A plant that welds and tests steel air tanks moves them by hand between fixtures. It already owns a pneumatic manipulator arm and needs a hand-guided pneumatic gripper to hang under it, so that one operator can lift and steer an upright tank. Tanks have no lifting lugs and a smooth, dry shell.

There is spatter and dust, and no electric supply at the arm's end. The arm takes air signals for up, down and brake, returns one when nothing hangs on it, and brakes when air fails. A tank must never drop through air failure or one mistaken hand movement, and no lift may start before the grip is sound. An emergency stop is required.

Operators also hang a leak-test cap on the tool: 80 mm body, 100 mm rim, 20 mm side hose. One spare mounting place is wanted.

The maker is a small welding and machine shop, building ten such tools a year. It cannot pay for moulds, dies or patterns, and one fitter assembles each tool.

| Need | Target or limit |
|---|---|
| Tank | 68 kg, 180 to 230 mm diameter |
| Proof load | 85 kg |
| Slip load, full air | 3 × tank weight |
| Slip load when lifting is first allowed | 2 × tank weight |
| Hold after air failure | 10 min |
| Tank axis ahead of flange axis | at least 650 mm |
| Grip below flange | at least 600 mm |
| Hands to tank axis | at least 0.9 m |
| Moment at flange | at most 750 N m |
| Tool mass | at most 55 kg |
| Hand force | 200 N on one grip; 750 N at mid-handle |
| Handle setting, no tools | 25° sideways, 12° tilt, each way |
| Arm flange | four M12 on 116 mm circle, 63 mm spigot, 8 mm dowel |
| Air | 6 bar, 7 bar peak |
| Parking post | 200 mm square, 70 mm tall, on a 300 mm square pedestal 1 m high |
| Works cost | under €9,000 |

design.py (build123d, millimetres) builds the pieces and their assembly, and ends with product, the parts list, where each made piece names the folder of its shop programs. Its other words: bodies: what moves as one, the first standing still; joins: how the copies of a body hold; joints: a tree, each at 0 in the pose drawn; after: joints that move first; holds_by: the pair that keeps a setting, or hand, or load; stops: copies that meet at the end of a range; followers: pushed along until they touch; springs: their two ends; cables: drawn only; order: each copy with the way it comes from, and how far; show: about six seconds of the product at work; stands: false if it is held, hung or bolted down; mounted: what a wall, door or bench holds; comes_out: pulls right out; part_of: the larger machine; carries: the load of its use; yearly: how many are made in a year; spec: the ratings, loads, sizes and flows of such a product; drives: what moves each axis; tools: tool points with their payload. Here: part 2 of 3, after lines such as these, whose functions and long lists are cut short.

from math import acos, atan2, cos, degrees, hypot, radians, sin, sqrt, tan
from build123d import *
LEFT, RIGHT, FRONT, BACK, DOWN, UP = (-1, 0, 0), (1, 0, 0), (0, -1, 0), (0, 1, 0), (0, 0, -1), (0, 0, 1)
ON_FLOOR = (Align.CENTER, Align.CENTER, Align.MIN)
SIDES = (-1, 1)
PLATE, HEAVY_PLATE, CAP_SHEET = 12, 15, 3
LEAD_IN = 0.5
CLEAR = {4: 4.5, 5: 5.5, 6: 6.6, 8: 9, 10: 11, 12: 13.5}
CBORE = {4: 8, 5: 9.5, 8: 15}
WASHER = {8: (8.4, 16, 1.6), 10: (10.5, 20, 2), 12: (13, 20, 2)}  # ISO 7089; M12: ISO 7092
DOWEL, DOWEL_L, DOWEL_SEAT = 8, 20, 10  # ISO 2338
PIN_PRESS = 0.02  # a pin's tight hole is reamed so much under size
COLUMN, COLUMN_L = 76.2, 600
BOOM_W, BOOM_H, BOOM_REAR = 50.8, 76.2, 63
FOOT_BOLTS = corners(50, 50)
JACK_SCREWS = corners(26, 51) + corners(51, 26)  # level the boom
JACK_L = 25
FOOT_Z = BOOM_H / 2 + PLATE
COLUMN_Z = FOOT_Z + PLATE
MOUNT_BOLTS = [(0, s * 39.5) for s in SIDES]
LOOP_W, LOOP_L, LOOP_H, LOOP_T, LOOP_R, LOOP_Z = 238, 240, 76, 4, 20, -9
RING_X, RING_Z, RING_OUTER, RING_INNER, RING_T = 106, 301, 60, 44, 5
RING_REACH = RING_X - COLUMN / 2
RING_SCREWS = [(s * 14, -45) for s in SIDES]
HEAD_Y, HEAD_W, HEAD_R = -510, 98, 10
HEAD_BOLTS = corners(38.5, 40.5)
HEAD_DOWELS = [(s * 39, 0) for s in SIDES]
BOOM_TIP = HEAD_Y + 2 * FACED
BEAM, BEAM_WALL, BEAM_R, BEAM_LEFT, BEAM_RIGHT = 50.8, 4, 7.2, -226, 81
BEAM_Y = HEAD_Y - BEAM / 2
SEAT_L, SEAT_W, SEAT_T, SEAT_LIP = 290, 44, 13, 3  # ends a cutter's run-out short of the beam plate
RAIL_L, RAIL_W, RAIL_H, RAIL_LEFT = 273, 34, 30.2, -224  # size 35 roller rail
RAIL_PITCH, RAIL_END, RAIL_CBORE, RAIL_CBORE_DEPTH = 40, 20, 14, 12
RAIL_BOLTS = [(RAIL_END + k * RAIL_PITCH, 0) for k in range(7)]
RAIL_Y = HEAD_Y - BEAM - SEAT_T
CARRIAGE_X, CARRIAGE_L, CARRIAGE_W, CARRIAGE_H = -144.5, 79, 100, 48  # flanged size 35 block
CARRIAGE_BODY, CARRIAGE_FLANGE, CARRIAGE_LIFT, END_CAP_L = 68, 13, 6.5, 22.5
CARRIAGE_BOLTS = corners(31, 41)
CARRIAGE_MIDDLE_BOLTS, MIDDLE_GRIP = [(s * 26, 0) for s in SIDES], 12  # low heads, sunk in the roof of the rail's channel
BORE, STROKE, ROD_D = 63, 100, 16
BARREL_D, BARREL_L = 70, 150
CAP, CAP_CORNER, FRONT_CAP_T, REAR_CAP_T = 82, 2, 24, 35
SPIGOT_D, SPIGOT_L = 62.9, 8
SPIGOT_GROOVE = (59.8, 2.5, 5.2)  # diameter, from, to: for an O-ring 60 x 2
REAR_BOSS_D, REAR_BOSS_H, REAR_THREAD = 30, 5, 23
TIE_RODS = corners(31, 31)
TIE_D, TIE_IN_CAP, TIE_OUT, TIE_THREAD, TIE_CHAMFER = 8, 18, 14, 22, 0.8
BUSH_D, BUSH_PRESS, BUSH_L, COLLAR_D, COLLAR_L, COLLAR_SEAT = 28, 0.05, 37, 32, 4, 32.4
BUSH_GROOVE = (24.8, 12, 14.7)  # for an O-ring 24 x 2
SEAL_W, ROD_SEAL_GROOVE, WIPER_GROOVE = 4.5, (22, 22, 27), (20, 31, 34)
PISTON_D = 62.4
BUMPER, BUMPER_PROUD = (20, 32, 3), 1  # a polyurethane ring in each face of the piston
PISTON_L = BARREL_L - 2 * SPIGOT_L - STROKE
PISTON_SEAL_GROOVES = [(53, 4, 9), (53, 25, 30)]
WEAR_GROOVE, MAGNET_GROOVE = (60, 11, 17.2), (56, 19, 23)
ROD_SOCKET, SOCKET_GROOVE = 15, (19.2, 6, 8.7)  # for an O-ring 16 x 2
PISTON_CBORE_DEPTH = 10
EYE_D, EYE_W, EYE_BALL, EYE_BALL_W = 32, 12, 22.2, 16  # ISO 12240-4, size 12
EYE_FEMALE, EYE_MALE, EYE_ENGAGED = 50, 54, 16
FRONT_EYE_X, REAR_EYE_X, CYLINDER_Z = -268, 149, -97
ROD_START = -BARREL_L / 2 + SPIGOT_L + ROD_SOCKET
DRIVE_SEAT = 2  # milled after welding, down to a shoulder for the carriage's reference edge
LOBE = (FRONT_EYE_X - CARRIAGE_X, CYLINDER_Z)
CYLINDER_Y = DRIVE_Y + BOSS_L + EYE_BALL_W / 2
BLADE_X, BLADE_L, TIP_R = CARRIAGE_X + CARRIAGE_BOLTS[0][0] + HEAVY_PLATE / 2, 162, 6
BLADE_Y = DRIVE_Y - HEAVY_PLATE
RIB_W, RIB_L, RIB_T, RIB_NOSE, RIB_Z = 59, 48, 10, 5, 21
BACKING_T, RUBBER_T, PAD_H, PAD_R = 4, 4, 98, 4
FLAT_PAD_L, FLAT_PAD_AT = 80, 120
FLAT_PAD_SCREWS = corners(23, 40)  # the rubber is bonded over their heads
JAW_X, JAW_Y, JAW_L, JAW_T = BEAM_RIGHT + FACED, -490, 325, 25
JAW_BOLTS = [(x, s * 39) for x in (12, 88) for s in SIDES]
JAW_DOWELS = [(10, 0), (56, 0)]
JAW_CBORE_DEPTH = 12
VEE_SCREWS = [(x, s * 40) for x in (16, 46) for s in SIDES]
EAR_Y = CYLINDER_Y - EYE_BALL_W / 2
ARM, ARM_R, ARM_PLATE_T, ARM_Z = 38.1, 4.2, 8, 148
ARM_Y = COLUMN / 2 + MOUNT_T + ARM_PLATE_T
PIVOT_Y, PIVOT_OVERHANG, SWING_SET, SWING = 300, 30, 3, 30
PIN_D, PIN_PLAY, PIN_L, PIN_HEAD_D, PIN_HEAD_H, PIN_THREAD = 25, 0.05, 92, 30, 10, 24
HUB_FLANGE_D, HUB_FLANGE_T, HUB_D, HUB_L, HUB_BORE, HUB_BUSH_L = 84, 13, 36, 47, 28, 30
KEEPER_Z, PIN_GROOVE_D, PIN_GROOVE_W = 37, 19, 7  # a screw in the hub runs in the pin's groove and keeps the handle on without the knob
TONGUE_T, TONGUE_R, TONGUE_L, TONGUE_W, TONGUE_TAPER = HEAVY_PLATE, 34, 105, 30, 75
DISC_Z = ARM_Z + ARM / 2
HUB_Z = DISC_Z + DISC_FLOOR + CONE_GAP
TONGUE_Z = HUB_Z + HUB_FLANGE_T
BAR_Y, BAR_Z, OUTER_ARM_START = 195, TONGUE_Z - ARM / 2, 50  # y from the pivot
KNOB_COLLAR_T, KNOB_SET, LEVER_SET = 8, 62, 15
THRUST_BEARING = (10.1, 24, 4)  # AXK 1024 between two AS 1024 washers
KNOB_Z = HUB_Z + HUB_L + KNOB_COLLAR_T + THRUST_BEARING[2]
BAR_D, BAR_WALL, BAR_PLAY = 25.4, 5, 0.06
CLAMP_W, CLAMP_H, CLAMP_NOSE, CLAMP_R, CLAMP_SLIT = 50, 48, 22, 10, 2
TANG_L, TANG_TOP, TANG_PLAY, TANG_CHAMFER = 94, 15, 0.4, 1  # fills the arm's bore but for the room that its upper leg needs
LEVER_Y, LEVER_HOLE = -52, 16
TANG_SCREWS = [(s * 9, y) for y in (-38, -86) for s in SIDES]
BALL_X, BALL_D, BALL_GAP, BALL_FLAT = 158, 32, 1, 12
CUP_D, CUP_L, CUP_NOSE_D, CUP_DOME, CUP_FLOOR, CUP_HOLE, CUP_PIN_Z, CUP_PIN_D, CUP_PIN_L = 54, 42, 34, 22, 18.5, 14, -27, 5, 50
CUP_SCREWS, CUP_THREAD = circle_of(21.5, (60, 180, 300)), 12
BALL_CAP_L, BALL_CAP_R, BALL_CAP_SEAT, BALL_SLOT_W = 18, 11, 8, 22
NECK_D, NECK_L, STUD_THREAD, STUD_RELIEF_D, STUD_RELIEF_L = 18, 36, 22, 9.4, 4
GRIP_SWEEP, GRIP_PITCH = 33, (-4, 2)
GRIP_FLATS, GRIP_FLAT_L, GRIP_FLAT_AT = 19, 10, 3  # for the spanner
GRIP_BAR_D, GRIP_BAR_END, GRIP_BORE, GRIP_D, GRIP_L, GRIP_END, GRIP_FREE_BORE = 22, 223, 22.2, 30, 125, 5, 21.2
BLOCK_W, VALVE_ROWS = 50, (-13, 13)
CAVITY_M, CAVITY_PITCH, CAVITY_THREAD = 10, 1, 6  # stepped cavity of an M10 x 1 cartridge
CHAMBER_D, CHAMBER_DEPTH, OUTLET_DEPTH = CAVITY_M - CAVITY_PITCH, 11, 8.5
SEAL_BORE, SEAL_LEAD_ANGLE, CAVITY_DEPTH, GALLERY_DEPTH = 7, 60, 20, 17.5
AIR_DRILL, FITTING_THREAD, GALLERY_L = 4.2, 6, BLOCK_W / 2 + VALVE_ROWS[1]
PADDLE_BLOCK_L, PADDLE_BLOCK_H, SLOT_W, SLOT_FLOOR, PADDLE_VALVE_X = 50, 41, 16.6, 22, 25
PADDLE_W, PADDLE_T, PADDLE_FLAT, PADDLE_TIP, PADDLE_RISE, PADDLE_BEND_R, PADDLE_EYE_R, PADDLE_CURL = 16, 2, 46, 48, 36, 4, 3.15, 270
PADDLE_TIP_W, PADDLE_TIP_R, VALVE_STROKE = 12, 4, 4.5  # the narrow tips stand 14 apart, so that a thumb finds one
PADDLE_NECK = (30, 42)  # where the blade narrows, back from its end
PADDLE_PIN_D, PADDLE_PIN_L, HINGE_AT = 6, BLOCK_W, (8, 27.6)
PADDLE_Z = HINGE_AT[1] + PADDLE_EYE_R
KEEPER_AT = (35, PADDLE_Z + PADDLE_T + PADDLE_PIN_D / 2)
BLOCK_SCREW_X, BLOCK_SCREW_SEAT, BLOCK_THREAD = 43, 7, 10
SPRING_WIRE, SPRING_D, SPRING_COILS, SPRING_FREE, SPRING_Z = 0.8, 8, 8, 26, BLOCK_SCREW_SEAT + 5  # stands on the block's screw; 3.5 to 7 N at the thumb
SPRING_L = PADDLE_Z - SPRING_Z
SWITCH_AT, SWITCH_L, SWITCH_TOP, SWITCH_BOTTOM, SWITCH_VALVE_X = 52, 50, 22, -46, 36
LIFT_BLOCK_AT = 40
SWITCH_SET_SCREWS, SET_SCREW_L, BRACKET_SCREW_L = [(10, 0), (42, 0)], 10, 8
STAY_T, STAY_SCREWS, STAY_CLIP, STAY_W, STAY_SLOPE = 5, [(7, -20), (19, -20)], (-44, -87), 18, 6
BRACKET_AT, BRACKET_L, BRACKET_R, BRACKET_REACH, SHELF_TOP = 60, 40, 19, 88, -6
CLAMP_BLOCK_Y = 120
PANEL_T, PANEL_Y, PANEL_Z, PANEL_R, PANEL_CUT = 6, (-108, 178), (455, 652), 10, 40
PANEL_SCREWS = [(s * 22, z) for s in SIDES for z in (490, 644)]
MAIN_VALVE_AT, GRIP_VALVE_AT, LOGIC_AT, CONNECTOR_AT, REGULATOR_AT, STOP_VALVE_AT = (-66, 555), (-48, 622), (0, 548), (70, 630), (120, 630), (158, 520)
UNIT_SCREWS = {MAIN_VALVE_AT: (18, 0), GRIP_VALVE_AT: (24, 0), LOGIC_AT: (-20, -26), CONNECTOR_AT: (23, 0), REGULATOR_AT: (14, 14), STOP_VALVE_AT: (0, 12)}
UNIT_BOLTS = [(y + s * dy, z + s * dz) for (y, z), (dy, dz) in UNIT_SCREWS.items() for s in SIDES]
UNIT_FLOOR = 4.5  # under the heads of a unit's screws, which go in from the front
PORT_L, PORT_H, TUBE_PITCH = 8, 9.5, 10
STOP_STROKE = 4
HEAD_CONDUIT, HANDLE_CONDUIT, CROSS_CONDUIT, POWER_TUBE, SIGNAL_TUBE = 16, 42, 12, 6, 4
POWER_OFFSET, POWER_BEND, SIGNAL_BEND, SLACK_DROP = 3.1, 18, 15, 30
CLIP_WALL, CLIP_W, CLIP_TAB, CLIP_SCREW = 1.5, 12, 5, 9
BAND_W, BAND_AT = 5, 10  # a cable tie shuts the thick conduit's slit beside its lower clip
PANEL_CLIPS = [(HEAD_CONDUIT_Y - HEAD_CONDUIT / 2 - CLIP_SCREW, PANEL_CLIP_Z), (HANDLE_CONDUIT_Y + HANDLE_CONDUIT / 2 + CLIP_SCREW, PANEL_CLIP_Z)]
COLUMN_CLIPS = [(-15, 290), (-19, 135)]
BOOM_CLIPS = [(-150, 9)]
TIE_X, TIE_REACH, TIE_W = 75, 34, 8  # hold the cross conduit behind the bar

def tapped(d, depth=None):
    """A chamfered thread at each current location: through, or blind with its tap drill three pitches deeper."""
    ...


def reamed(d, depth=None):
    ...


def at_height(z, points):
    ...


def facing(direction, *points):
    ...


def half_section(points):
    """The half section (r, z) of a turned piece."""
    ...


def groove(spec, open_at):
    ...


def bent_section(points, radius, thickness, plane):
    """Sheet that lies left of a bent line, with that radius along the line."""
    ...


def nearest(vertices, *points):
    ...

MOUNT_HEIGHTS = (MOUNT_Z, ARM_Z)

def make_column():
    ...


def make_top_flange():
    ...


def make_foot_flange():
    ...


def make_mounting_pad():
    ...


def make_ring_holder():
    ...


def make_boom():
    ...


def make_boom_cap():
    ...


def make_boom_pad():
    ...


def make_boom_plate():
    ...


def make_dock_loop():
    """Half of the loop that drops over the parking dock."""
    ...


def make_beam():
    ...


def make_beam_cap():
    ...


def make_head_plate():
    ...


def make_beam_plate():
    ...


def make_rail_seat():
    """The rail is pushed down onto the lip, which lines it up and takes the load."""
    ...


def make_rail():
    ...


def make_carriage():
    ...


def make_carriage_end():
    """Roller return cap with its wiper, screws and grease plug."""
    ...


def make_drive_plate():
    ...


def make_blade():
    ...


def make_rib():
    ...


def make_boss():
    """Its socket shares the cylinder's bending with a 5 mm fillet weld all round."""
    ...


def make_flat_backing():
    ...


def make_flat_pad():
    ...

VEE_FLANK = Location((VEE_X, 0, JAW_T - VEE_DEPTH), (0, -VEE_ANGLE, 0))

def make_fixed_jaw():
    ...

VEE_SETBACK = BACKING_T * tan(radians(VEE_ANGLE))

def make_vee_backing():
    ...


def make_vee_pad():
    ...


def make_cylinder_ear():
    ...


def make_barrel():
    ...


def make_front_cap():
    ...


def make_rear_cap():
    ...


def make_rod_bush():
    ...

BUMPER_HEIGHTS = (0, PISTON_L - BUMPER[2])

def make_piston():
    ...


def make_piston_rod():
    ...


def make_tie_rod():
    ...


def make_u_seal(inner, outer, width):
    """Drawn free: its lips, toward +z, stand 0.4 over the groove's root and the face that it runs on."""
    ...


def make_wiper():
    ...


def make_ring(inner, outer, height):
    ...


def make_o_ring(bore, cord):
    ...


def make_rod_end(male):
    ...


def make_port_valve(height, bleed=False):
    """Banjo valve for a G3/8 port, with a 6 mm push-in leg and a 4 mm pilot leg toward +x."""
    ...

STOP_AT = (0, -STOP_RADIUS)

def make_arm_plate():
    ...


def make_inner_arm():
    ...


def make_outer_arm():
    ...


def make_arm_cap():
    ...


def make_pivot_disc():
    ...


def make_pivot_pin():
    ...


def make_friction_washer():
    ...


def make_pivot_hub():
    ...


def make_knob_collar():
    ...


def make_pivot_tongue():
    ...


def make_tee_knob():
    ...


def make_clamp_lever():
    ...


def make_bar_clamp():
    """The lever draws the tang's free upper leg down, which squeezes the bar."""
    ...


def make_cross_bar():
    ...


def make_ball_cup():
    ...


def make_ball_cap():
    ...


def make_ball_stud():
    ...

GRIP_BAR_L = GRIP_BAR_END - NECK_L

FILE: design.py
def make_grip_bar():
    with BuildPart() as bar:
        Cylinder(GRIP_BAR_D / 2, GRIP_BAR_L, align=ON_FLOOR)
        chamfer(bar.edges().filter_by(GeomType.CIRCLE), 2 * LEAD_IN)
        with facing(DOWN, (0, 0, 0)):
            tapped(12, STUD_THREAD + 3)
        with Locations(*[(s * (GRIP_FLATS + GRIP_BAR_D) / 2, 0, GRIP_FLAT_AT) for s in SIDES]):
            Box(GRIP_BAR_D, GRIP_BAR_D, GRIP_FLAT_L, align=ON_FLOOR, mode=Mode.SUBTRACT)
    return bar.part


def make_grip():
    with BuildPart() as grip:
        Cylinder(GRIP_D / 2, GRIP_L, align=ON_FLOOR)
        fillet(grip.edges().group_by(Axis.Z)[-1], 9)
        Hole(GRIP_FREE_BORE / 2, GRIP_L - GRIP_END)
    return grip.part


# ---------------------------------------------------------------- valve blocks
def valve_ways(x, face, out):
    """Two cartridge cavities at x in the face at that height, an outlet from each to the end x = 0, and one supply gallery from the side.
    The reamed seal bore lies below the thread and the outlet and is narrower, so the cartridge's O-ring passes them free."""
    with facing((0, 0, out), *[(x, y, face) for y in VALVE_ROWS]):
        CounterSinkHole(CAVITY_M / 2, CAVITY_M / 2 + LEAD_IN, CAVITY_THREAD, 90)
        Hole(CHAMBER_D / 2, CHAMBER_DEPTH)
    with facing((0, 0, out), *[(x, y, face - out * CHAMBER_DEPTH) for y in VALVE_ROWS]):
        CounterSinkHole(SEAL_BORE / 2, SEAL_BORE / 2 + LEAD_IN, CAVITY_DEPTH - CHAMBER_DEPTH, SEAL_LEAD_ANGLE)
    with facing(LEFT, *[(0, y, face - out * OUTLET_DEPTH) for y in VALVE_ROWS]):
        tapped(5, FITTING_THREAD)
        Hole(AIR_DRILL / 2, x)
    with facing(FRONT, (x, -BLOCK_W / 2, face - out * GALLERY_DEPTH)):
        tapped(5, FITTING_THREAD)
        Hole(AIR_DRILL / 2, GALLERY_L)


def make_paddle_block():
    with BuildPart() as block:
        Box(PADDLE_BLOCK_L, BLOCK_W, PADDLE_BLOCK_H, align=(Align.MIN, Align.CENTER, Align.MIN))
        with at_height(SLOT_FLOOR, [(0, y) for y in VALVE_ROWS]):
            Box(PADDLE_BLOCK_L, SLOT_W, PADDLE_BLOCK_H, align=(Align.MIN, Align.CENTER, Align.MIN), mode=Mode.SUBTRACT)
        valve_ways(PADDLE_VALVE_X, SLOT_FLOOR, 1)
        with at_height(SLOT_FLOOR, [(BLOCK_SCREW_X, y) for y in VALVE_ROWS]):
            CounterBoreHole(CLEAR[5] / 2, CBORE[5] / 2, SLOT_FLOOR - BLOCK_SCREW_SEAT)
        with facing(FRONT, *[(x, -BLOCK_W / 2, z) for x, z in (HINGE_AT, KEEPER_AT)]):
            reamed(PADDLE_PIN_D - PIN_PRESS)
    return block.part


SWITCH_TOP_HOLES = [(LIFT_BLOCK_AT + BLOCK_SCREW_X - SWITCH_AT, y) for y in VALVE_ROWS]


def make_switch_block():
    with BuildPart() as block:
        with Locations((0, 0, SWITCH_BOTTOM)):
            Box(SWITCH_L, BLOCK_W, SWITCH_TOP - SWITCH_BOTTOM, align=(Align.MIN, Align.CENTER, Align.MIN))
        with facing(LEFT, (0, 0, 0)):
            reamed(GRIP_BORE)
        valve_ways(SWITCH_VALVE_X, SWITCH_BOTTOM, -1)
        with at_height(SWITCH_TOP, SWITCH_TOP_HOLES):
            tapped(5, BLOCK_THREAD)
        with facing(FRONT, *[(x, -BLOCK_W / 2, z) for x, z in SWITCH_SET_SCREWS]):
            CounterSinkHole(6 / 2, 6 / 2 + LEAD_IN, BLOCK_W / 2, 90)
        with facing(BACK, *[(x, BLOCK_W / 2, z) for x, z in STAY_SCREWS]):
            tapped(5, BLOCK_THREAD)
    return block.part


def paddle_trim():
    """What is cut off both sides of the tip; x runs along the blade and is 0 at its end."""
    near, far = PADDLE_NECK
    with BuildSketch() as trim:
        with Locations((-far, 0)):
            Rectangle(far + PADDLE_T, 2 * PADDLE_W, align=(Align.MIN, Align.CENTER))
        with BuildSketch(mode=Mode.SUBTRACT) as tip:
            half = [(-far, PADDLE_W / 2), (-near, PADDLE_TIP_W / 2), (0, PADDLE_TIP_W / 2)]
            Polygon(*[(x, -y) for x, y in half], *reversed(half), align=None)
            fillet(tip.vertices().group_by(Axis.X)[-1], PADDLE_TIP_R)
    return trim.sketch


def make_paddle():
    rise = radians(PADDLE_RISE)
    path = [(0, PADDLE_EYE_R), (PADDLE_FLAT, PADDLE_EYE_R), (PADDLE_FLAT + PADDLE_TIP * cos(rise), PADDLE_EYE_R + PADDLE_TIP * sin(rise))]
    with BuildPart() as paddle:
        extrude(bent_section(path, PADDLE_BEND_R + PADDLE_T, PADDLE_T, Plane.XZ), PADDLE_W / 2, both=True)
        extrude(Location((path[-1][0], 0, path[-1][1]), (0, -PADDLE_RISE, 0)) * paddle_trim(), 2 * PADDLE_T, both=True, mode=Mode.SUBTRACT)
        with BuildSketch(Plane.XZ):
            Circle(PADDLE_EYE_R + PADDLE_T)
            Circle(PADDLE_EYE_R, mode=Mode.SUBTRACT)
            Rectangle(PADDLE_W, PADDLE_W, align=Align.MIN, mode=Mode.SUBTRACT)
        extrude(amount=PADDLE_W / 2, both=True)
    return paddle.part


def make_paddle_spring():
    return make_ring(SPRING_D - 2 * SPRING_WIRE, SPRING_D, SPRING_L)


def make_conduit_stay():
    with BuildPart() as stay:
        with BuildSketch():
            with BuildLine(mode=Mode.PRIVATE):
                spine = FilletPolyline(STAY_SCREWS[1], (-STAY_W / 2, STAY_SCREWS[1][1]), STAY_CLIP, radius=STAY_W)
            SlotArc(Wire(spine.edges()), STAY_W)
            with Locations(*STAY_SCREWS):
                Circle(CLEAR[5] / 2, mode=Mode.SUBTRACT)
        extrude(amount=STAY_T, dir=UP)
        with at_height(STAY_T, [STAY_CLIP]):
            Hole(4 / 2)
    return stay.part


SHELF_HOLES = [(BRACKET_L / 2 + x, CLAMP_BLOCK_Y - BLOCK_SCREW_X) for x in VALVE_ROWS]
BRACKET_SET_SCREWS = [(BRACKET_L / 2 + x, 0) for x in VALVE_ROWS]


def make_block_bracket():
    with BuildPart() as bracket:
        with BuildSketch(Plane.YZ) as outline:
            RectangleRounded(2 * BRACKET_R, 2 * BRACKET_R, CLAMP_R)
            with Locations((0, -BRACKET_R)):
                Rectangle(BRACKET_REACH, BRACKET_R + SHELF_TOP, align=Align.MIN)
            fillet(nearest(outline.vertices(), (BRACKET_R, SHELF_TOP)), 9)
        extrude(amount=BRACKET_L, dir=RIGHT)
        with facing(RIGHT, (BRACKET_L, 0, 0)):
            reamed(GRIP_BORE)
        with facing(DOWN, *[(x, y, -BRACKET_R) for x, y in SHELF_HOLES]):
            tapped(5)
        with facing(DOWN, *[(x, y, -BRACKET_R) for x, y in BRACKET_SET_SCREWS]):
            CounterSinkHole(6 / 2, 6 / 2 + LEAD_IN, BRACKET_R, 90)
    return bracket.part


STEM_D, STEM_L, VALVE_HEAD_D, VALVE_HEAD, CARTRIDGE_L, CARTRIDGE_SCREW, NOSE_D = 4, 12, 16, 3, 14.5, 4.5, SEAL_BORE - 0.1
NOSE_GROOVE = (5.5, -13.6, -12.3)  # for an O-ring 5.5 x 1
HEAD_GROOVE = (11.7, 14.3, 0.8)  # inside, outside, depth: for an O-ring 12 x 1


def make_cartridge(top="stem"):
    """3/2 poppet cartridge: supply from below its nose's O-ring, outlet between that and the O-ring under its head, exhaust along its stem."""
    with BuildPart() as valve:
        revolve(half_section([(0, -CARTRIDGE_L), (NOSE_D / 2, -CARTRIDGE_L), (NOSE_D / 2, -CARTRIDGE_SCREW), (CAVITY_M / 2, -CARTRIDGE_SCREW),
                              (CAVITY_M / 2, 0), (VALVE_HEAD_D / 2, 0), (VALVE_HEAD_D / 2, VALVE_HEAD), (0, VALVE_HEAD)]))
        revolve(groove(NOSE_GROOVE, SEAL_BORE), mode=Mode.SUBTRACT)
        add(make_ring(*HEAD_GROOVE), mode=Mode.SUBTRACT)
        with Locations((0, 0, VALVE_HEAD)):  # slot for a forked driver
            Box(2, VALVE_HEAD_D, VALVE_HEAD, mode=Mode.SUBTRACT)
        if top == "stem":
            with Locations((0, 0, VALVE_HEAD)):
                Hole(STEM_D / 2 + 0.03, STEM_L)
        elif top == "toggle":
            revolve(half_section([(0, 0), (5.5, 0), (5.5, 11), (2, 13), (3, 34), (0, 34)]))
        else:
            revolve(half_section([(0, 0), (4, 0), (4, 7), (7, 7), (7, 10), (0, 10)]))
    return valve.part


def make_valve_stem():
    with BuildPart() as stem:
        with Locations((0, 0, -STEM_L)):
            Cylinder(STEM_D / 2, STEM_L, align=ON_FLOOR)
        fillet(stem.edges().group_by(Axis.Z)[-1], 1)
    return stem.part


ELBOW_H, ELBOW_LEG, ELBOW_SEAL = 8, 14, (5, 8, 0.5)


def make_elbow():
    """M5 push-in elbow for 4 mm tube, its leg toward +x; its hexagon bears on a captive sealing washer."""
    seal = ELBOW_SEAL[2]
    with BuildPart() as elbow:
        with BuildSketch(Plane.XY.offset(seal)):
            RegularPolygon(4, 6, major_radius=False)
        extrude(amount=3 - seal)
        with Locations((0, 0, -4)):
            Cylinder(5 / 2, 4 + seal, align=ON_FLOOR)
        with Locations((0, 0, seal)):
            Cylinder(3.8, ELBOW_H + 5 - seal, align=ON_FLOOR)
        with facing(RIGHT, (0, 0, ELBOW_H)):
            Cylinder(4.2, ELBOW_LEG, align=ON_FLOOR)
            Cylinder(SIGNAL_TUBE / 2, ELBOW_LEG, align=ON_FLOOR, mode=Mode.SUBTRACT)
        with Locations((0, 0, -4)):
            Cylinder(1.25, ELBOW_H + 5, align=ON_FLOOR, mode=Mode.SUBTRACT)
    return elbow.part


# ---------------------------------------------------------------- valve plate
def make_valve_plate():
    with BuildPart() as plate:
        with BuildSketch() as outline:
            with Locations((PANEL_Y[0], PANEL_Z[0])):
                Rectangle(PANEL_Y[1] - PANEL_Y[0], PANEL_Z[1] - PANEL_Z[0], align=Align.MIN)
            chamfer(outline.vertices().group_by(Axis.Y)[0], PANEL_CUT)
            fillet(outline.vertices(), PANEL_R)
        extrude(amount=PANEL_T)
        with at_height(PANEL_T, PANEL_SCREWS):
            Hole(CLEAR[4] / 2)
        with at_height(PANEL_T, UNIT_BOLTS + PANEL_CLIPS):
            Hole(4 / 2)
    return plate.part


# Push-in ports of each unit: where it leaves the body, which way, tube size. Tubes cross the plate on three levels, or arch over it.
MAIN_SIZE, GRIP_VALVE_SIZE, LOGIC_SIZE, REGULATOR_SIZE, STOP_VALVE_SIZE = (72, 26, 30), (60, 26, 30), (52, 64, 40), (40, 40, 50), (36, 40, 40)
LOW, MID, HIGH = [HANDLE_CONDUIT / 2 + CLIP_WALL + k * TUBE_PITCH for k in (-1, 0, 1)]


def ports_on(size, side, d, **places):
    """Ports in one side of a body; each place is (along that side, height), or (x, y) on the top."""
    x, y, z = Vector(side).X * size[0] / 2, Vector(side).Y * size[1] / 2, size[2]
    return {name: ((x, a, b) if x else (a, y, b) if y else (a, b, z), side, d) for name, (a, b) in places.items()}


MAIN_PORTS = (ports_on(MAIN_SIZE, BACK, POWER_TUBE, P=(0, MID)) | ports_on(MAIN_SIZE, FRONT, POWER_TUBE, A=(-7, PORT_H), B=(7, PORT_H))
              | ports_on(MAIN_SIZE, UP, SIGNAL_TUBE, tap=(-7, 0), shut=(29, 6), open=(29, -6)))
GRIP_PORTS = ports_on(GRIP_VALVE_SIZE, UP, SIGNAL_TUBE, sense=(-13, 0), gripped=(13, 0))
LOGIC_PORTS = (ports_on(LOGIC_SIZE, RIGHT, SIGNAL_TUBE, button=(-22, LOW), release=(-22, MID), close=(-22, HIGH), up=(-7, MID), lift=(16, LOW), unloaded=(16, HIGH))
               | ports_on(LOGIC_SIZE, UP, SIGNAL_TUBE, shut=(2, 13), open=(2, 0), gripped=(-12, 26)))
CONNECTOR_SIZE = (54, 40, UNIT_FLOOR)
CONNECTOR_PORTS = ports_on(CONNECTOR_SIZE, FRONT, SIGNAL_TUBE, lift=(-6, LOW), unloaded=(-6, HIGH), down=(6, LOW), brake=(6, HIGH))
REGULATOR_PORTS = ports_on(REGULATOR_SIZE, BACK, 8, supply=(0, PORT_H)) | ports_on(REGULATOR_SIZE, RIGHT, POWER_TUBE, out=(-8, PORT_H))
STOP_PORTS = (ports_on(STOP_VALVE_SIZE, BACK, POWER_TUBE, supply=(9, PORT_H), P=(-9, MID))
              | ports_on(STOP_VALVE_SIZE, LEFT, SIGNAL_TUBE, lift=(0, LOW), switch=(0, MID), clamp=(0, HIGH)))
STOP_COLLAR = Plane((STOP_VALVE_SIZE[0] / 2, 0, STOP_VALVE_SIZE[2] / 2), z_dir=RIGHT).location
STOP_COLLAR_L, STOP_STEM_D = 10, 14


def fit_ports(ports, at, height):
    """A unit's push-in fittings, and the counterbored holes of its two screws."""
    for point, way, d in ports.values():
        with facing(way, point):
            Cylinder(d / 2 + 2.5, PORT_L, align=ON_FLOOR)
            Cylinder(d / 2, PORT_L, align=ON_FLOOR, mode=Mode.SUBTRACT)
    screws = [(s * UNIT_SCREWS[at][0], s * UNIT_SCREWS[at][1]) for s in SIDES]
    with at_height(UNIT_FLOOR, screws):
        Hole(CLEAR[4] / 2)
        Cylinder(CBORE[4] / 2, height, align=ON_FLOOR, mode=Mode.SUBTRACT)


def make_main_valve():
    with BuildPart() as valve:
        Box(*MAIN_SIZE, align=ON_FLOOR)
        with facing(BACK, *[(s * 16, MAIN_SIZE[1] / 2, PORT_H) for s in SIDES]):  # exhaust silencers
            Cylinder(4, 7, align=ON_FLOOR)
        with Locations((5, 0, MAIN_SIZE[2])):  # throttle of port A
            Cylinder(3.5, 8, align=ON_FLOOR)
        fit_ports(MAIN_PORTS, MAIN_VALVE_AT, MAIN_SIZE[2])
    return valve.part


def make_grip_valve():
    with BuildPart() as valve:
        Box(*GRIP_VALVE_SIZE, align=ON_FLOOR)
        with Locations((0, 0, GRIP_VALVE_SIZE[2])):  # sealed setting screw
            Cylinder(5, 10, align=ON_FLOOR)
        fit_ports(GRIP_PORTS, GRIP_VALVE_AT, GRIP_VALVE_SIZE[2])
    return valve.part


def make_regulator():
    wide, _, high = REGULATOR_SIZE
    with BuildPart() as regulator:
        Box(*REGULATOR_SIZE, align=ON_FLOOR)
        Cylinder(14, high + 26, align=ON_FLOOR)  # setting knob
        with facing(RIGHT, (wide / 2, 0, high - 17)):  # gauge, toward the operator
            Cylinder(15, 14, align=ON_FLOOR)
        fit_ports(REGULATOR_PORTS, REGULATOR_AT, high)
    return regulator.part


def make_stop_valve():
    with BuildPart() as valve:
        Box(*STOP_VALVE_SIZE, align=ON_FLOOR)
        with Locations(STOP_COLLAR):
            Cylinder(14, STOP_COLLAR_L, align=ON_FLOOR)
            Cylinder(STOP_STEM_D / 2 + 0.05, STOP_COLLAR_L, align=ON_FLOOR, mode=Mode.SUBTRACT)
        fit_ports(STOP_PORTS, STOP_VALVE_AT, STOP_VALVE_SIZE[2])
    return valve.part


def make_stop_button():
    with BuildPart() as button:
        with Locations((0, 0, STOP_COLLAR_L)):
            Cylinder(20, 12, align=ON_FLOOR)
        fillet(button.edges().group_by(Axis.Z)[-1], 8)
        Cylinder(STOP_STEM_D / 2, STOP_COLLAR_L, align=ON_FLOOR)
    return button.part


def make_logic_valve():
    wide, long, high = LOGIC_SIZE
    with BuildPart() as valve:
        Box(*LOGIC_SIZE, align=ON_FLOOR)
        with Locations((0, 0, high)):
            with GridLocations(0, long / 5, 1, 4):  # seams between its four elements and its end block
                Box(wide, 1, 2, mode=Mode.SUBTRACT)
        fit_ports(LOGIC_PORTS, LOGIC_AT, high)
    return valve.part


def make_air_connector():
    long = CONNECTOR_SIZE[1]
    with BuildPart() as connector:
        Box(*CONNECTOR_SIZE, align=ON_FLOOR)
        with facing(BACK, (0, 0, MID)):
            Cylinder(19, long)
        with facing(BACK, (0, long / 2, MID)):  # keyed socket for the host arm's plug
            Cylinder(17, 12, align=ON_FLOOR)
            Cylinder(14, 12, align=ON_FLOOR, mode=Mode.SUBTRACT)
        with Locations((0, long / 2 + 6, MID + 13.5)):
            Box(4, 12, 3)
        fit_ports(CONNECTOR_PORTS, CONNECTOR_AT, UNIT_FLOOR)
    return connector.part


def clip_centre(d):
    return Vector(d / 2 + CLIP_SCREW, 0, d / 2 + CLIP_WALL)


def make_clip(d):
    """Conduit clip: its screw at the origin, the conduit along y."""
    centre = clip_centre(d)
    with BuildPart() as clip:
        with BuildSketch(Plane.XZ):
            with Locations((-CLIP_W / 2, 0)):
                Rectangle(centre.X + CLIP_W / 2, CLIP_TAB, align=Align.MIN)
            with Locations((centre.X, centre.Z + 0.05)):
                Circle(d / 2 + CLIP_WALL)
                Circle(d / 2 + 0.1, mode=Mode.SUBTRACT)
        extrude(amount=CLIP_W / 2, both=True)
        Hole(CLEAR[4] / 2)
    return clip.part


def make_conduit_band():
    """Cable tie round the thick conduit, its head toward -x."""
    with BuildPart() as band:
        with BuildSketch(Plane.XZ):
            Circle(HANDLE_CONDUIT / 2 + CLIP_WALL)
            with Locations((-HANDLE_CONDUIT / 2, 0)):
                Rectangle(10, 7, align=(Align.MAX, Align.CENTER))
            Circle(HANDLE_CONDUIT / 2, mode=Mode.SUBTRACT)
        extrude(amount=BAND_W / 2, both=True)
    return band.part


def make_conduit_tie():
    """Stand-off cable tie: one loop round the bar, one round the conduit."""
    with BuildPart() as tie:
        with BuildSketch():
            Rectangle(TIE_REACH, TIE_W / 2, align=(Align.MIN, Align.CENTER))
            for x, d in ((0, BAR_D - BAR_PLAY), (TIE_REACH, CROSS_CONDUIT + 0.2)):
                with Locations((x, 0)):
                    Circle(d / 2 + CLIP_WALL)
                    Circle(d / 2, mode=Mode.SUBTRACT)
        extrude(amount=TIE_W / 2, both=True)
    return tie.part


# ---------------------------------------------------------------- fasteners
def hex_socket(top, key, depth):
    with BuildSketch(Plane.XY.offset(top)) as socket:
        RegularPolygon(key / 2, 6, major_radius=False)
    extrude(socket.sketch, -depth, mode=Mode.SUBTRACT)


def shank(d, length):
    return [(0, -length), (d / 2 - LEAD_IN, -length), (d / 2, LEAD_IN - length)]


def make_cap_screw(d, length, high=None):  # ISO 4762; with a lower head, DIN 6912
    head, key = {4: (7, 3), 5: (8.5, 4), 6: (10, 5), 8: (13, 6), 10: (16, 8), 12: (18, 10)}[d]
    high = high or d
    with BuildPart() as screw:
        revolve(half_section([*shank(d, length), (d / 2, 0), (head / 2, 0), (head / 2, high - 0.1 * d), (head / 2 - 0.1 * d, high), (0, high)]))
        hex_socket(high, key, 0.55 * d)
    return screw.part


def make_button_screw(d, length):  # ISO 7380
    head, high, key = {4: (7.6, 2.2, 2.5), 5: (9.5, 2.75, 3)}[d]
    with BuildPart() as screw:
        with BuildSketch(Plane.XZ):
            with BuildLine():
                Polyline((0.45 * d, high), (0, high), *shank(d, length), (d / 2, 0), (head / 2, 0), (head / 2, 0.4))
                RadiusArc((head / 2, 0.4), (0.45 * d, high), -d)
            make_face()
        revolve()
        hex_socket(high, key, 0.6 * high)
    return screw.part


def make_countersunk_screw(length):  # ISO 10642 M4
    with BuildPart() as screw:
        revolve(half_section([*shank(4, length), (2, -2.48), (4.48, 0), (0, 0)]))
        hex_socket(0, 2.5, 1.5)
    return screw.part


def make_set_screw(d, length):  # ISO 4026
    with BuildPart() as screw:
        revolve(half_section([*shank(d, length), (d / 2, 0), (0, 0)]))
        hex_socket(0, d / 2, 0.6 * d)
    return screw.part


def make_nut(d, flats, high):
    with BuildPart() as nut:
        with BuildSketch():
            RegularPolygon(flats / 2, 6, major_radius=False)
        extrude(amount=high)
        corner = 0.6 * flats
        revolve(half_section([(d / 2, 0), (flats / 2 - 0.2, 0), (corner, 0.07 * flats), (corner, high - 0.07 * flats), (flats / 2 - 0.2, high), (d / 2, high)]), mode=Mode.INTERSECT)
    return nut.part


def make_pin(d, length):
    with BuildPart() as pin:
        Cylinder(d / 2, length, align=ON_FLOOR)
        chamfer(pin.edges().filter_by(GeomType.CIRCLE), d / 10)
    return pin.part


# ---------------------------------------------------------------- places
def frame(origin, z=UP, x=None):
    return Plane(origin, x_dir=x, z_dir=z).location


def point(place, *xyz):
    return (place * Pos(Vector(*xyz))).position


def way(place, direction):
    return point(place, direction) - place.position


def spots(place, points, z, out=UP):
    return [place * frame((x, y, z), out) for x, y in points]


TOOL = Pos(0, 0, CAP / 2 - CYLINDER_Z)
FOOT = TOOL * Pos(0, 0, FOOT_Z)
BOOM_PLATE = TOOL * frame((0, BOOM_TIP, 0), FRONT, RIGHT)
HEAD_PLATE = TOOL * frame((0, HEAD_Y, 0), BACK, RIGHT)
SEAT = TOOL * frame((RAIL_LEFT, RAIL_Y + SEAT_T, 0), FRONT, RIGHT)
RAIL = SEAT * Pos(0, 0, SEAT_T)
CARRIAGE = TOOL * frame((CARRIAGE_X, RAIL_Y, 0), FRONT, RIGHT)
CARRIAGE_TOP = CARRIAGE * Pos(0, 0, CARRIAGE_H)
DRIVE = CARRIAGE_TOP * Pos(0, 0, -DRIVE_SEAT)
BLADE = TOOL * frame((BLADE_X - HEAVY_PLATE, BLADE_Y, 0), RIGHT, FRONT)
FLAT_PAD = BLADE * Pos(FLAT_PAD_AT, 0, HEAVY_PLATE)
JAW = TOOL * frame((JAW_X + JAW_T, JAW_Y, 0), LEFT, FRONT)
VEE = JAW * VEE_FLANK
RING = TOOL * Pos(-RING_X, 0, RING_Z)


def on_rod(x, z=RIGHT):
    return TOOL * frame((x, CYLINDER_Y, CYLINDER_Z), z, BACK)


FRONT_CAP = on_rod(-BARREL_L / 2 - FRONT_CAP_T)
REAR_CAP = on_rod(BARREL_L / 2 + REAR_CAP_T, LEFT)
PISTON = on_rod(SPIGOT_L - BARREL_L / 2)
BUSH = on_rod(SPIGOT_L - BARREL_L / 2, LEFT)
FRONT_EYE = TOOL * frame((FRONT_EYE_X, CYLINDER_Y, CYLINDER_Z), BACK, RIGHT)
REAR_EYE = TOOL * frame((REAR_EYE_X, CYLINDER_Y, CYLINDER_Z), BACK, LEFT)
ROD_PORT = TOOL * frame((-(BARREL_L + FRONT_CAP_T) / 2, CYLINDER_Y + CAP / 2, CYLINDER_Z), BACK, RIGHT)
CAP_PORT = TOOL * frame(((BARREL_L + REAR_CAP_T) / 2, CYLINDER_Y + CAP / 2, CYLINDER_Z), BACK, LEFT)

ARM_PLATE = TOOL * frame((0, ARM_Y - ARM_PLATE_T, ARM_Z), BACK, RIGHT)
PIVOT = TOOL * Pos(0, PIVOT_Y, 0)
HANDLE = PIVOT * Rot(0, 0, SWING_SET)
BAR = HANDLE * Pos(0, BAR_Y, BAR_Z)
BALLS = [BAR * frame((s * BALL_X, 0, 0), (s, 0, 0), BACK) for s in SIDES]
GRIPS = [BAR * Pos(s * BALL_X, 0, 0) * Rot(0, 0, 90 - s * (90 - GRIP_SWEEP)) * Rot(0, -pitch, 0) for s, pitch in zip(SIDES, GRIP_PITCH)]
SWITCH_BLOCK = GRIPS[0] * Pos(SWITCH_AT, 0, 0)
BRACKET = GRIPS[1] * Pos(BRACKET_AT, 0, 0)
BLOCKS = [GRIPS[0] * Pos(LIFT_BLOCK_AT, 0, SWITCH_TOP), BRACKET * frame((BRACKET_L / 2, CLAMP_BLOCK_Y, SHELF_TOP), UP, FRONT)]
PADDLES = [block * Pos(HINGE_AT[0], y, HINGE_AT[1]) for block in BLOCKS for y in VALVE_ROWS]
CARTRIDGES = [block * Pos(PADDLE_VALVE_X, y, SLOT_FLOOR) for block in BLOCKS for y in VALVE_ROWS]
SPRINGS = [block * Pos(BLOCK_SCREW_X, y, SPRING_Z) for block in BLOCKS for y in VALVE_ROWS]
SWITCHES = [SWITCH_BLOCK * frame((SWITCH_VALVE_X, y, SWITCH_BOTTOM), DOWN) for y in VALVE_ROWS]
STAY = SWITCH_BLOCK * frame((0, BLOCK_W / 2 + STAY_T, 0), FRONT, RIGHT)
STAY_CLIP_AT = STAY * Pos(*STAY_CLIP, STAY_T) * Rot(0, 0, 90 + STAY_SLOPE)


def block_elbows(block, x, face, out, legs):
    """Two outlets and the supply."""
    outlets = [block * frame((0, y, face - out * OUTLET_DEPTH), LEFT, legs) for y in VALVE_ROWS]
    return [*outlets, block * frame((x, -BLOCK_W / 2, face - out * GALLERY_DEPTH), FRONT, DOWN)]


ELBOWS = [*block_elbows(BLOCKS[0], PADDLE_VALVE_X, SLOT_FLOOR, 1, DOWN), *block_elbows(SWITCH_BLOCK, SWITCH_VALVE_X, SWITCH_BOTTOM, -1, DOWN),
          *block_elbows(BLOCKS[1], PADDLE_VALVE_X, SLOT_FLOOR, 1, DOWN)]

PANEL_BACK = TOOL * frame((COLUMN / 2, 0, 0), RIGHT, BACK)
PANEL = PANEL_BACK * Pos(0, 0, PANEL_T)
THIN_CLIPS = [PANEL * Pos(*PANEL_CLIPS[0]), *[PANEL_BACK * Pos(y, z) for y, z in COLUMN_CLIPS],
              *[TOOL * frame((BOOM_W / 2, y, z), RIGHT, DOWN) for y, z in BOOM_CLIPS]]
THICK_CLIPS = [PANEL * Pos(*PANEL_CLIPS[1]) * Rot(0, 0, 180), STAY_CLIP_AT]
STOP_BUTTON = PANEL * Pos(*STOP_VALVE_AT) * STOP_COLLAR * Pos(0, 0, STOP_STROKE)

if __name__ == "__main__":
    m12x35, m12x30, m10x25, m8x35, m8x30, m8x25, m8x20 = (make_cap_screw(*size) for size in ((12, 35), (12, 30), (10, 25), (8, 35), (8, 30), (8, 25), (8, 20)))
    low8x20, m6x16, m5x16, m5x8, m4x20, m4x10 = (make_cap_screw(*size) for size in ((8, 20, 5), (6, 16), (5, 16), (5, 8), (4, 20), (4, 10)))
    washer12, washer10, washer8 = (make_ring(*WASHER[d]) for d in (12, 10, 8))
    nut8, jam_nut12, csk12, dowel = make_nut(8, 13, 6.8), make_nut(12, 18, 6), make_countersunk_screw(12), make_pin(DOWEL, DOWEL_L)
    button5x12, button4x10 = make_button_screw(5, 12), make_button_screw(4, 10)
    jack_screw, set_screw, bracket_screw = make_set_screw(8, JACK_L), make_set_screw(6, SET_SCREW_L), make_set_screw(6, BRACKET_SCREW_L)
    mounting_pad, dock_loop, rib, arm_cap, tie_rod, carriage_end = make_mounting_pad(), make_dock_loop(), make_rib(), make_arm_cap(), make_tie_rod(), make_carriage_end()
    piston_seal, cap_ring, bumper = make_u_seal(PISTON_SEAL_GROOVES[0][0], BORE, SEAL_W), make_o_ring(60, 2), make_ring(*BUMPER)
    head_ring, nose_ring, elbow_seal = make_o_ring(12, 1), make_o_ring(NOSE_GROOVE[0], 1), make_ring(*ELBOW_SEAL)
    ball_cup, ball_cap, ball_stud, grip_bar, grip = make_ball_cup(), make_ball_cap(), make_ball_stud(), make_grip_bar(), make_grip()
    paddle_spring, conduit_tie = make_paddle_spring(), make_conduit_tie()
    paddle_block, paddle, paddle_pin, spring_pin = make_paddle_block(), make_paddle(), make_pin(PADDLE_PIN_D, PADDLE_PIN_L), make_pin(CUP_PIN_D, CUP_PIN_L)
    cartridge, stem, elbow, thin_clip, thick_clip = make_cartridge(), make_valve_stem(), make_elbow(), make_clip(HEAD_CONDUIT), make_clip(HANDLE_CONDUIT)

    assembly = Compound(children=[
        TOOL * Pos(0, 0, COLUMN_Z) * make_column(),  # Column-1
        TOOL * Pos(0, 0, COLUMN_Z + COLUMN_L) * make_top_flange(),  # Top flange-1
        FOOT * make_foot_flange(),  # Foot flange-1
        *[TOOL * frame((0, s * COLUMN / 2, z), (0, s, 0), RIGHT) * mounting_pad for s, z in zip(SIDES, MOUNT_HEIGHTS)],  # Mounting pad
        RING * make_ring_holder(),  # Ring holder-1
        *[RING * frame((RING_REACH - RING_T, y, z), LEFT) * button4x10 for y, z in RING_SCREWS],  # Ring screw

        TOOL * frame((0, BOOM_REAR, 0), FRONT, RIGHT) * make_boom(),  # Boom-1
        TOOL * frame((0, BOOM_REAR, 0), BACK, RIGHT) * make_boom_cap(),  # Boom cap-1

        FOOT * Pos(0, 0, -PLATE) * make_boom_pad(),  # Boom pad-1
        BOOM_PLATE * make_boom_plate(),  # Boom plate-1
        *[TOOL * Pos(0, BOOM_REAR + CAP_SHEET, LOOP_Z) * Rot(0, turn, 0) * dock_loop for turn in (0, 180)],  # Dock loop
        *[p * washer10 for p in spots(FOOT, FOOT_BOLTS, PLATE)],  # Foot washer
        *[p * m10x25 for p in spots(FOOT, FOOT_BOLTS, PLATE + WASHER[10][2])],  # Foot bolt
        *[p * jack_screw for p in spots(FOOT, JACK_SCREWS, JACK_L)],  # Jack screw
        *[p * nut8 for p in spots(FOOT, JACK_SCREWS, PLATE)],  # Jack nut

        TOOL * frame((BEAM_LEFT, BEAM_Y, 0), RIGHT, BACK) * make_beam(),  # Beam-1
        TOOL * frame((BEAM_LEFT, BEAM_Y, 0), LEFT, BACK) * make_beam_cap(),  # Beam cap-1
        HEAD_PLATE * make_head_plate(),  # Head plate-1
        JAW * Pos(0, 0, JAW_T) * make_beam_plate(),  # Beam plate-1
        SEAT * make_rail_seat(),  # Rail seat-1
        *[p * dowel for p in spots(HEAD_PLATE, HEAD_DOWELS, 0)],  # Head dowel
        *[p * washer10 for p in spots(BOOM_PLATE, HEAD_BOLTS, 0, DOWN)],  # Head washer
        *[p * m10x25 for p in spots(BOOM_PLATE, HEAD_BOLTS, -WASHER[10][2], DOWN)],  # Head bolt
        RAIL * make_rail(),  # Rail-1
        *[p * m8x30 for p in spots(RAIL, RAIL_BOLTS, RAIL_H - RAIL_CBORE_DEPTH)],  # Rail screw
        CARRIAGE * make_carriage(),  # Carriage-1
        *[CARRIAGE * Rot(0, 0, turn) * Pos(CARRIAGE_L / 2, 0, 0) * carriage_end for turn in (0, 180)],  # Carriage end

        DRIVE * make_drive_plate(),  # Drive plate-1
        BLADE * make_blade(),  # Blade-1
        *[TOOL * frame((BLADE_X, BLADE_Y, s * RIB_Z + RIB_T / 2), DOWN, RIGHT) * rib for s in SIDES],  # Rib
        DRIVE * frame(LOBE, DOWN) * make_boss(),  # Boss-1
        FLAT_PAD * make_flat_backing(),  # Flat backing-1
        FLAT_PAD * Pos(0, 0, BACKING_T) * make_flat_pad(),  # Flat pad-1
        *[p * csk12 for p in spots(FLAT_PAD, FLAT_PAD_SCREWS, BACKING_T - 0.02)],  # Flat pad screw
        *[p * low8x20 for p in spots(CARRIAGE_TOP, CARRIAGE_MIDDLE_BOLTS, -MIDDLE_GRIP, DOWN)],  # Middle screw
        *[p * m8x25 for p in spots(CARRIAGE_TOP, CARRIAGE_BOLTS, -CARRIAGE_FLANGE, DOWN)],  # Carriage screw

        JAW * make_fixed_jaw(),  # Fixed jaw-1
        TOOL * frame((JAW_X + JAW_T, EAR_Y, 0), FRONT, RIGHT) * make_cylinder_ear(),  # Cylinder ear-1
        VEE * make_vee_backing(),  # Vee backing-1
        VEE * Pos(VEE_SETBACK, 0, BACKING_T) * make_vee_pad(),  # Vee pad-1
        *[p * csk12 for p in spots(VEE, VEE_SCREWS, BACKING_T - 0.02)],  # Vee pad screw
        *[p * dowel for p in spots(JAW, JAW_DOWELS, JAW_T - DOWEL_SEAT)],  # Jaw dowel
        *[p * m8x25 for p in spots(JAW, JAW_BOLTS, JAW_CBORE_DEPTH, DOWN)],  # Jaw screw

        on_rod(-BARREL_L / 2) * make_barrel(),  # Barrel-1
        FRONT_CAP * make_front_cap(),  # Front cap-1
        REAR_CAP * make_rear_cap(),  # Rear cap-1
        *[on_rod(s * (BARREL_L - sum(SPIGOT_GROOVE[1:])) / 2) * cap_ring for s in SIDES],  # Cap O-ring
        BUSH * make_rod_bush(),  # Rod bush-1
        BUSH * frame((0, 0, ROD_SEAL_GROOVE[2]), DOWN) * make_u_seal(ROD_D, ROD_SEAL_GROOVE[0], SEAL_W),  # Rod seal-1
        BUSH * Pos(0, 0, sum(BUSH_GROOVE[1:]) / 2) * make_o_ring(24, 2),  # Bush O-ring-1
        BUSH * Pos(0, 0, WIPER_GROOVE[1]) * make_wiper(),  # Wiper-1
        *[p * tie_rod for p in spots(FRONT_CAP, TIE_RODS, FRONT_CAP_T - TIE_IN_CAP)],  # Tie rod
        *[p * washer8 for p in spots(REAR_CAP, TIE_RODS, 0, DOWN)],  # Tie washer
        *[p * nut8 for p in spots(REAR_CAP, TIE_RODS, -WASHER[8][2], DOWN)],  # Tie nut
        PISTON * make_piston(),  # Piston-1
        PISTON * frame((0, 0, PISTON_SEAL_GROOVES[0][2]), DOWN) * piston_seal,  # Piston seal-1
        PISTON * Pos(0, 0, PISTON_SEAL_GROOVES[1][1]) * piston_seal,  # Piston seal-2
        *[PISTON * Pos(0, 0, z) * bumper for z in BUMPER_HEIGHTS],  # Bumper
        PISTON * Pos(0, 0, WEAR_GROOVE[1] + 0.1) * make_ring(WEAR_GROOVE[0], BORE - 0.1, 6),  # Wear ring-1
        PISTON * Pos(0, 0, MAGNET_GROOVE[1]) * make_ring(MAGNET_GROOVE[0], PISTON_D - 0.4, 4),  # Magnet band-1
        PISTON * Pos(0, 0, sum(SOCKET_GROOVE[1:]) / 2) * make_o_ring(16, 2),  # Piston O-ring-1
        PISTON * Pos(0, 0, PISTON_L - PISTON_CBORE_DEPTH) * m8x25,  # Piston screw-1
        on_rod(ROD_START, LEFT) * make_piston_rod(),  # Piston rod-1
        FRONT_EYE * make_rod_end(male=False),  # Front rod end-1
        REAR_EYE * make_rod_end(male=True),  # Rear rod end-1
        on_rod(FRONT_EYE_X + EYE_FEMALE) * jam_nut12,  # Jam nut-1
        on_rod(BARREL_L / 2 + REAR_CAP_T + REAR_BOSS_H) * jam_nut12,  # Jam nut-2
        *[eye * Pos(0, 0, EYE_BALL_W / 2) * washer12 for eye in (FRONT_EYE, REAR_EYE)],  # Eye washer
        FRONT_EYE * Pos(0, 0, EYE_BALL_W / 2 + WASHER[12][2]) * m12x35,  # Front eye bolt-1
        REAR_EYE * Pos(0, 0, EYE_BALL_W / 2 + WASHER[12][2]) * m12x30,  # Rear eye bolt-1
        ROD_PORT * make_port_valve(46, bleed=True),  # Lock valve-1
        CAP_PORT * make_port_valve(36),  # Speed control-1

        ARM_PLATE * make_arm_plate(),  # Arm plate-1
        *[p * m8x20 for p in spots(ARM_PLATE, MOUNT_BOLTS, ARM_PLATE_T)],  # Arm screw
        PIVOT * frame((0, PIVOT_OVERHANG, ARM_Z), FRONT, RIGHT) * make_inner_arm(),  # Inner arm-1
        PIVOT * frame((0, PIVOT_OVERHANG, ARM_Z), BACK, RIGHT) * arm_cap,  # Arm cap-1
        PIVOT * Pos(0, 0, DISC_Z) * make_pivot_disc(),  # Pivot disc-1
        PIVOT * Pos(0, 0, DISC_Z - ARM) * make_pivot_pin(),  # Pivot pin-1
        PIVOT * Pos(0, 0, HUB_Z + HUB_L) * make_knob_collar(),  # Knob collar-1
        PIVOT * Pos(0, 0, KNOB_Z - THRUST_BEARING[2]) * make_ring(*THRUST_BEARING),  # Thrust bearing-1
        PIVOT * Pos(0, 0, KNOB_Z) * Rot(0, 0, KNOB_SET) * make_tee_knob(),  # Tee knob-1
        HANDLE * Pos(0, 0, HUB_Z) * make_friction_washer(),  # Friction washer-1
        HANDLE * Pos(0, 0, HUB_Z) * make_pivot_hub(),  # Pivot hub-1
        HANDLE * Pos(0, 0, HUB_Z + 2 * LEAD_IN) * make_ring(PIN_D, HUB_BORE + BUSH_PRESS, HUB_BUSH_L),  # Pivot bush-1
        HANDLE * Pos(0, 0, TONGUE_Z) * make_pivot_tongue(),  # Pivot tongue-1
        HANDLE * Pos(*STOP_AT, TONGUE_Z + TONGUE_T) * m8x35,  # Swing stop-1
        HANDLE * frame((0, HUB_D / 2, HUB_Z + KEEPER_Z), BACK) * m5x8,  # Hub keeper-1
        BAR * frame((0, -CLAMP_NOSE, 0), FRONT, RIGHT) * make_outer_arm(),  # Outer arm-1
        HANDLE * frame((0, OUTER_ARM_START, BAR_Z), FRONT, RIGHT) * arm_cap,  # Arm cap-2
        BAR * make_bar_clamp(),  # Bar clamp-1
        *[p * m6x16 for p in spots(BAR, TANG_SCREWS, -ARM / 2, DOWN)],  # Tang screw
        BAR * frame((0, LEVER_Y, TANG_TOP), UP, BACK) * Rot(0, 0, LEVER_SET) * make_clamp_lever(),  # Clamp lever-1

        BAR * frame((0, 0, 0), RIGHT, BACK) * make_cross_bar(),  # Cross bar-1
        BAR * frame((0, (BAR_D - BAR_PLAY) / 2, 0), BACK) * m5x8,  # Tilt stop-1
        *[BAR * frame((s * TIE_X, 0, 0), RIGHT, BACK) * conduit_tie for s in SIDES],  # Conduit tie
        *[ball * ball_cup for ball in BALLS],  # Ball cup
        *[ball * frame((0, -CUP_PIN_L / 2, CUP_PIN_Z), BACK) * spring_pin for ball in BALLS],  # Cup pin
        *[ball * ball_cap for ball in BALLS],  # Ball cap
        *[p * m4x20 for ball in BALLS for p in spots(ball, CUP_SCREWS, BALL_CAP_SEAT)],  # Ball screw
        *[g * frame((0, 0, 0), RIGHT) * ball_stud for g in GRIPS],  # Ball stud
        *[g * frame((NECK_L, 0, 0), RIGHT) * grip_bar for g in GRIPS],  # Grip bar
        *[g * frame((GRIP_BAR_END + GRIP_END - GRIP_L, 0, 0), RIGHT) * grip for g in GRIPS],  # Grip
        SWITCH_BLOCK * make_switch_block(),  # Switch block-1
        BRACKET * make_block_bracket(),  # Block bracket-1
        *[SWITCH_BLOCK * frame((x, -GRIP_BAR_D / 2 - SET_SCREW_L, z), FRONT) * set_screw for x, z in SWITCH_SET_SCREWS],  # Set screw
        *[p * bracket_screw for p in spots(BRACKET, BRACKET_SET_SCREWS, -GRIP_BAR_D / 2 - BRACKET_SCREW_L, DOWN)],  # Bracket screw
        SWITCHES[0] * make_cartridge("button"),  # Release button-1
        SWITCHES[1] * make_cartridge("toggle"),  # Brake toggle-1
        *[block * paddle_block for block in BLOCKS],  # Paddle block
        *[block * Pos(BLOCK_SCREW_X, y, BLOCK_SCREW_SEAT) * m5x16 for block in BLOCKS for y in VALVE_ROWS],  # Block screw
        *[p * cartridge for p in CARTRIDGES],  # Paddle valve
        *[p * Pos(0, 0, PADDLE_Z - SLOT_FLOOR) * stem for p in CARTRIDGES],  # Valve stem
        *[p * Pos(0, 0, HEAD_GROOVE[2] / 2) * head_ring for p in CARTRIDGES + SWITCHES],  # Head O-ring
        *[p * Pos(0, 0, sum(NOSE_GROOVE[1:]) / 2) * nose_ring for p in CARTRIDGES + SWITCHES],  # Nose O-ring
        *[p * paddle_spring for p in SPRINGS],  # Paddle spring
        *[p * paddle for p in PADDLES],  # Paddle
        *[block * frame((x, -PADDLE_PIN_L / 2, z), BACK) * paddle_pin for block in BLOCKS for x, z in (HINGE_AT, KEEPER_AT)],  # Paddle pin
        *[p * elbow for p in ELBOWS],  # Elbow
        *[p * elbow_seal for p in ELBOWS],  # Elbow seal
        STAY * make_conduit_stay(),  # Conduit stay-1
        *[p * button5x12 for p in spots(STAY, STAY_SCREWS, 0, DOWN)],  # Stay screw

        PANEL_BACK * make_valve_plate(),  # Valve plate-1
        *[p * button4x10 for p in spots(PANEL, PANEL_SCREWS, 0)],  # Plate screw
        PANEL * Pos(*MAIN_VALVE_AT) * make_main_valve(),  # Main valve-1
        PANEL * Pos(*REGULATOR_AT) * make_regulator(),  # Regulator-1
        PANEL * Pos(*LOGIC_AT) * make_logic_valve(),  # Logic valve-1
        PANEL * Pos(*CONNECTOR_AT) * make_air_connector(),  # Air connector-1
        PANEL * Pos(*GRIP_VALVE_AT) * make_grip_valve(),  # Grip valve-1
        PANEL * Pos(*STOP_VALVE_AT) * make_stop_valve(),  # Stop valve-1
        STOP_BUTTON * make_stop_button(),  # Stop button-1
        *[p * m4x10 for p in spots(PANEL, UNIT_BOLTS, UNIT_FLOOR)],  # Unit screw
        *[p * thin_clip for p in THIN_CLIPS],  # Thin clip
        *[p * thick_clip for p in THICK_CLIPS],  # Thick clip
        *[p * Pos(0, 0, CLIP_TAB) * button4x10 for p in THIN_CLIPS + THICK_CLIPS],  # Clip screw
        STAY_CLIP_AT * Pos(clip_centre(HANDLE_CONDUIT) + Vector(0, BAND_AT, 0)) * make_conduit_band(),  # Conduit band-1
    ])


# ---------------------------------------------------------------- air lines
# A run is a list of stations: a point, the heading there, and the body that carries it.
def on(place, xyz, direction, body="frame"):
    return point(place, xyz), way(place, direction).normalized(), body


def in_clip(clip, d, sense, past=0, body="frame"):
    return on(clip, clip_centre(d) + Vector(0, past, 0), (0, sense, 0), body)


def bent(corners, radius):
    """A tube on the frame along straight lines, with a bend of that radius at each corner."""
    run = [(corners[0], (corners[1] - corners[0]).normalized())]
    for a, b, c in zip(corners, corners[1:], corners[2:]):
        u, v = (b - a).normalized(), (c - b).normalized()
        setback = radius * tan(radians(u.get_angle(v)) / 2)
        run += [(b - u * setback, u), (b + v * setback, v)]
    run.append((corners[-1], (corners[-1] - corners[-2]).normalized()))
    return [(p, heading, "frame") for p, heading in run]


MAIN, GRIP_VALVE, LOGIC = (MAIN_VALVE_AT, MAIN_PORTS), (GRIP_VALVE_AT, GRIP_PORTS), (LOGIC_AT, LOGIC_PORTS)
CONNECTOR, REGULATOR, STOP_VALVE = (CONNECTOR_AT, CONNECTOR_PORTS), (REGULATOR_AT, REGULATOR_PORTS), (STOP_VALVE_AT, STOP_PORTS)


def mouth(at, ports, name):
    """The end of a unit's push-in fitting, in the valve plate's coordinates."""
    start, heading, _ = ports[name]
    return Vector(at) + Vector(start) + Vector(heading) * PORT_L


def on_plate(corners, radius):
    return bent([point(PANEL, corner) for corner in corners], radius)


def across(start, end, radius=SIGNAL_BEND):
    """Sideways over the valve plate, then up or down."""
    return on_plate([start, end] if start.X == end.X else [start, (end.X, start.Y, start.Z), end], radius)


def dogleg(start, height, end):
    """Up or down to that height, sideways, and down."""
    return on_plate([start, (start.X, height, start.Z), (end.X, height, end.Z), end], POWER_BEND)


def arch(start, end):
    top = max(start.Z, end.Z) + SIGNAL_BEND + SIGNAL_TUBE
    return on_plate([start, (start.X, start.Y, top), (end.X, end.Y, top), end], SIGNAL_BEND)


def line(d, finish, run):
    return {"d": d, "finish": finish, "through": [[body, list(p), list(heading)] for p, heading, body in run]}


def inside(conduit, first, last):
    """A tube's way through a conduit, from one place in its first mouth to one in its last."""
    a, b, run = first - conduit[0][0], last - conduit[-1][0], []
    for k, (p, heading, body) in enumerate(conduit[1:-1]):
        share = (k + 1) / (len(conduit) - 1)
        outward = heading.cross(a * (1 - share) + b * share).cross(heading).normalized()
        run.append((p + outward * (a.length * (1 - share) + b.length * share), heading, body))
    return run


STATIONS = LEFT_GRIP, RIGHT_GRIP = "left grip", "right grip"
MOUTH_ABOVE, MOUTH_BEYOND = 12, 8  # how far a conduit runs straight before and beyond a clip at its end
HEAD_RUN = [
    *[in_clip(THIN_CLIPS[0], HEAD_CONDUIT, -1, past) for past in (MOUTH_ABOVE, -MOUTH_BEYOND)], on(TOOL, (67, -4, 375), DOWN), in_clip(THIN_CLIPS[1], HEAD_CONDUIT, -1),
    on(TOOL, (50, 0, 212), DOWN), in_clip(THIN_CLIPS[2], HEAD_CONDUIT, -1), on(TOOL, (75, -12, 55), (0.15, -0.3, -1)),
    on(TOOL, (62, -72, -2), (-0.5, -1, -0.25)), in_clip(THIN_CLIPS[3], HEAD_CONDUIT, -1), on(TOOL, (42, -280, -6), (0.12, -1, 0.06)),
    on(TOOL, (63, -400, 3), (0.1, -1, -0.05)), on(TOOL, (44, -468, -52), (0, -0.42, -0.9)),
]
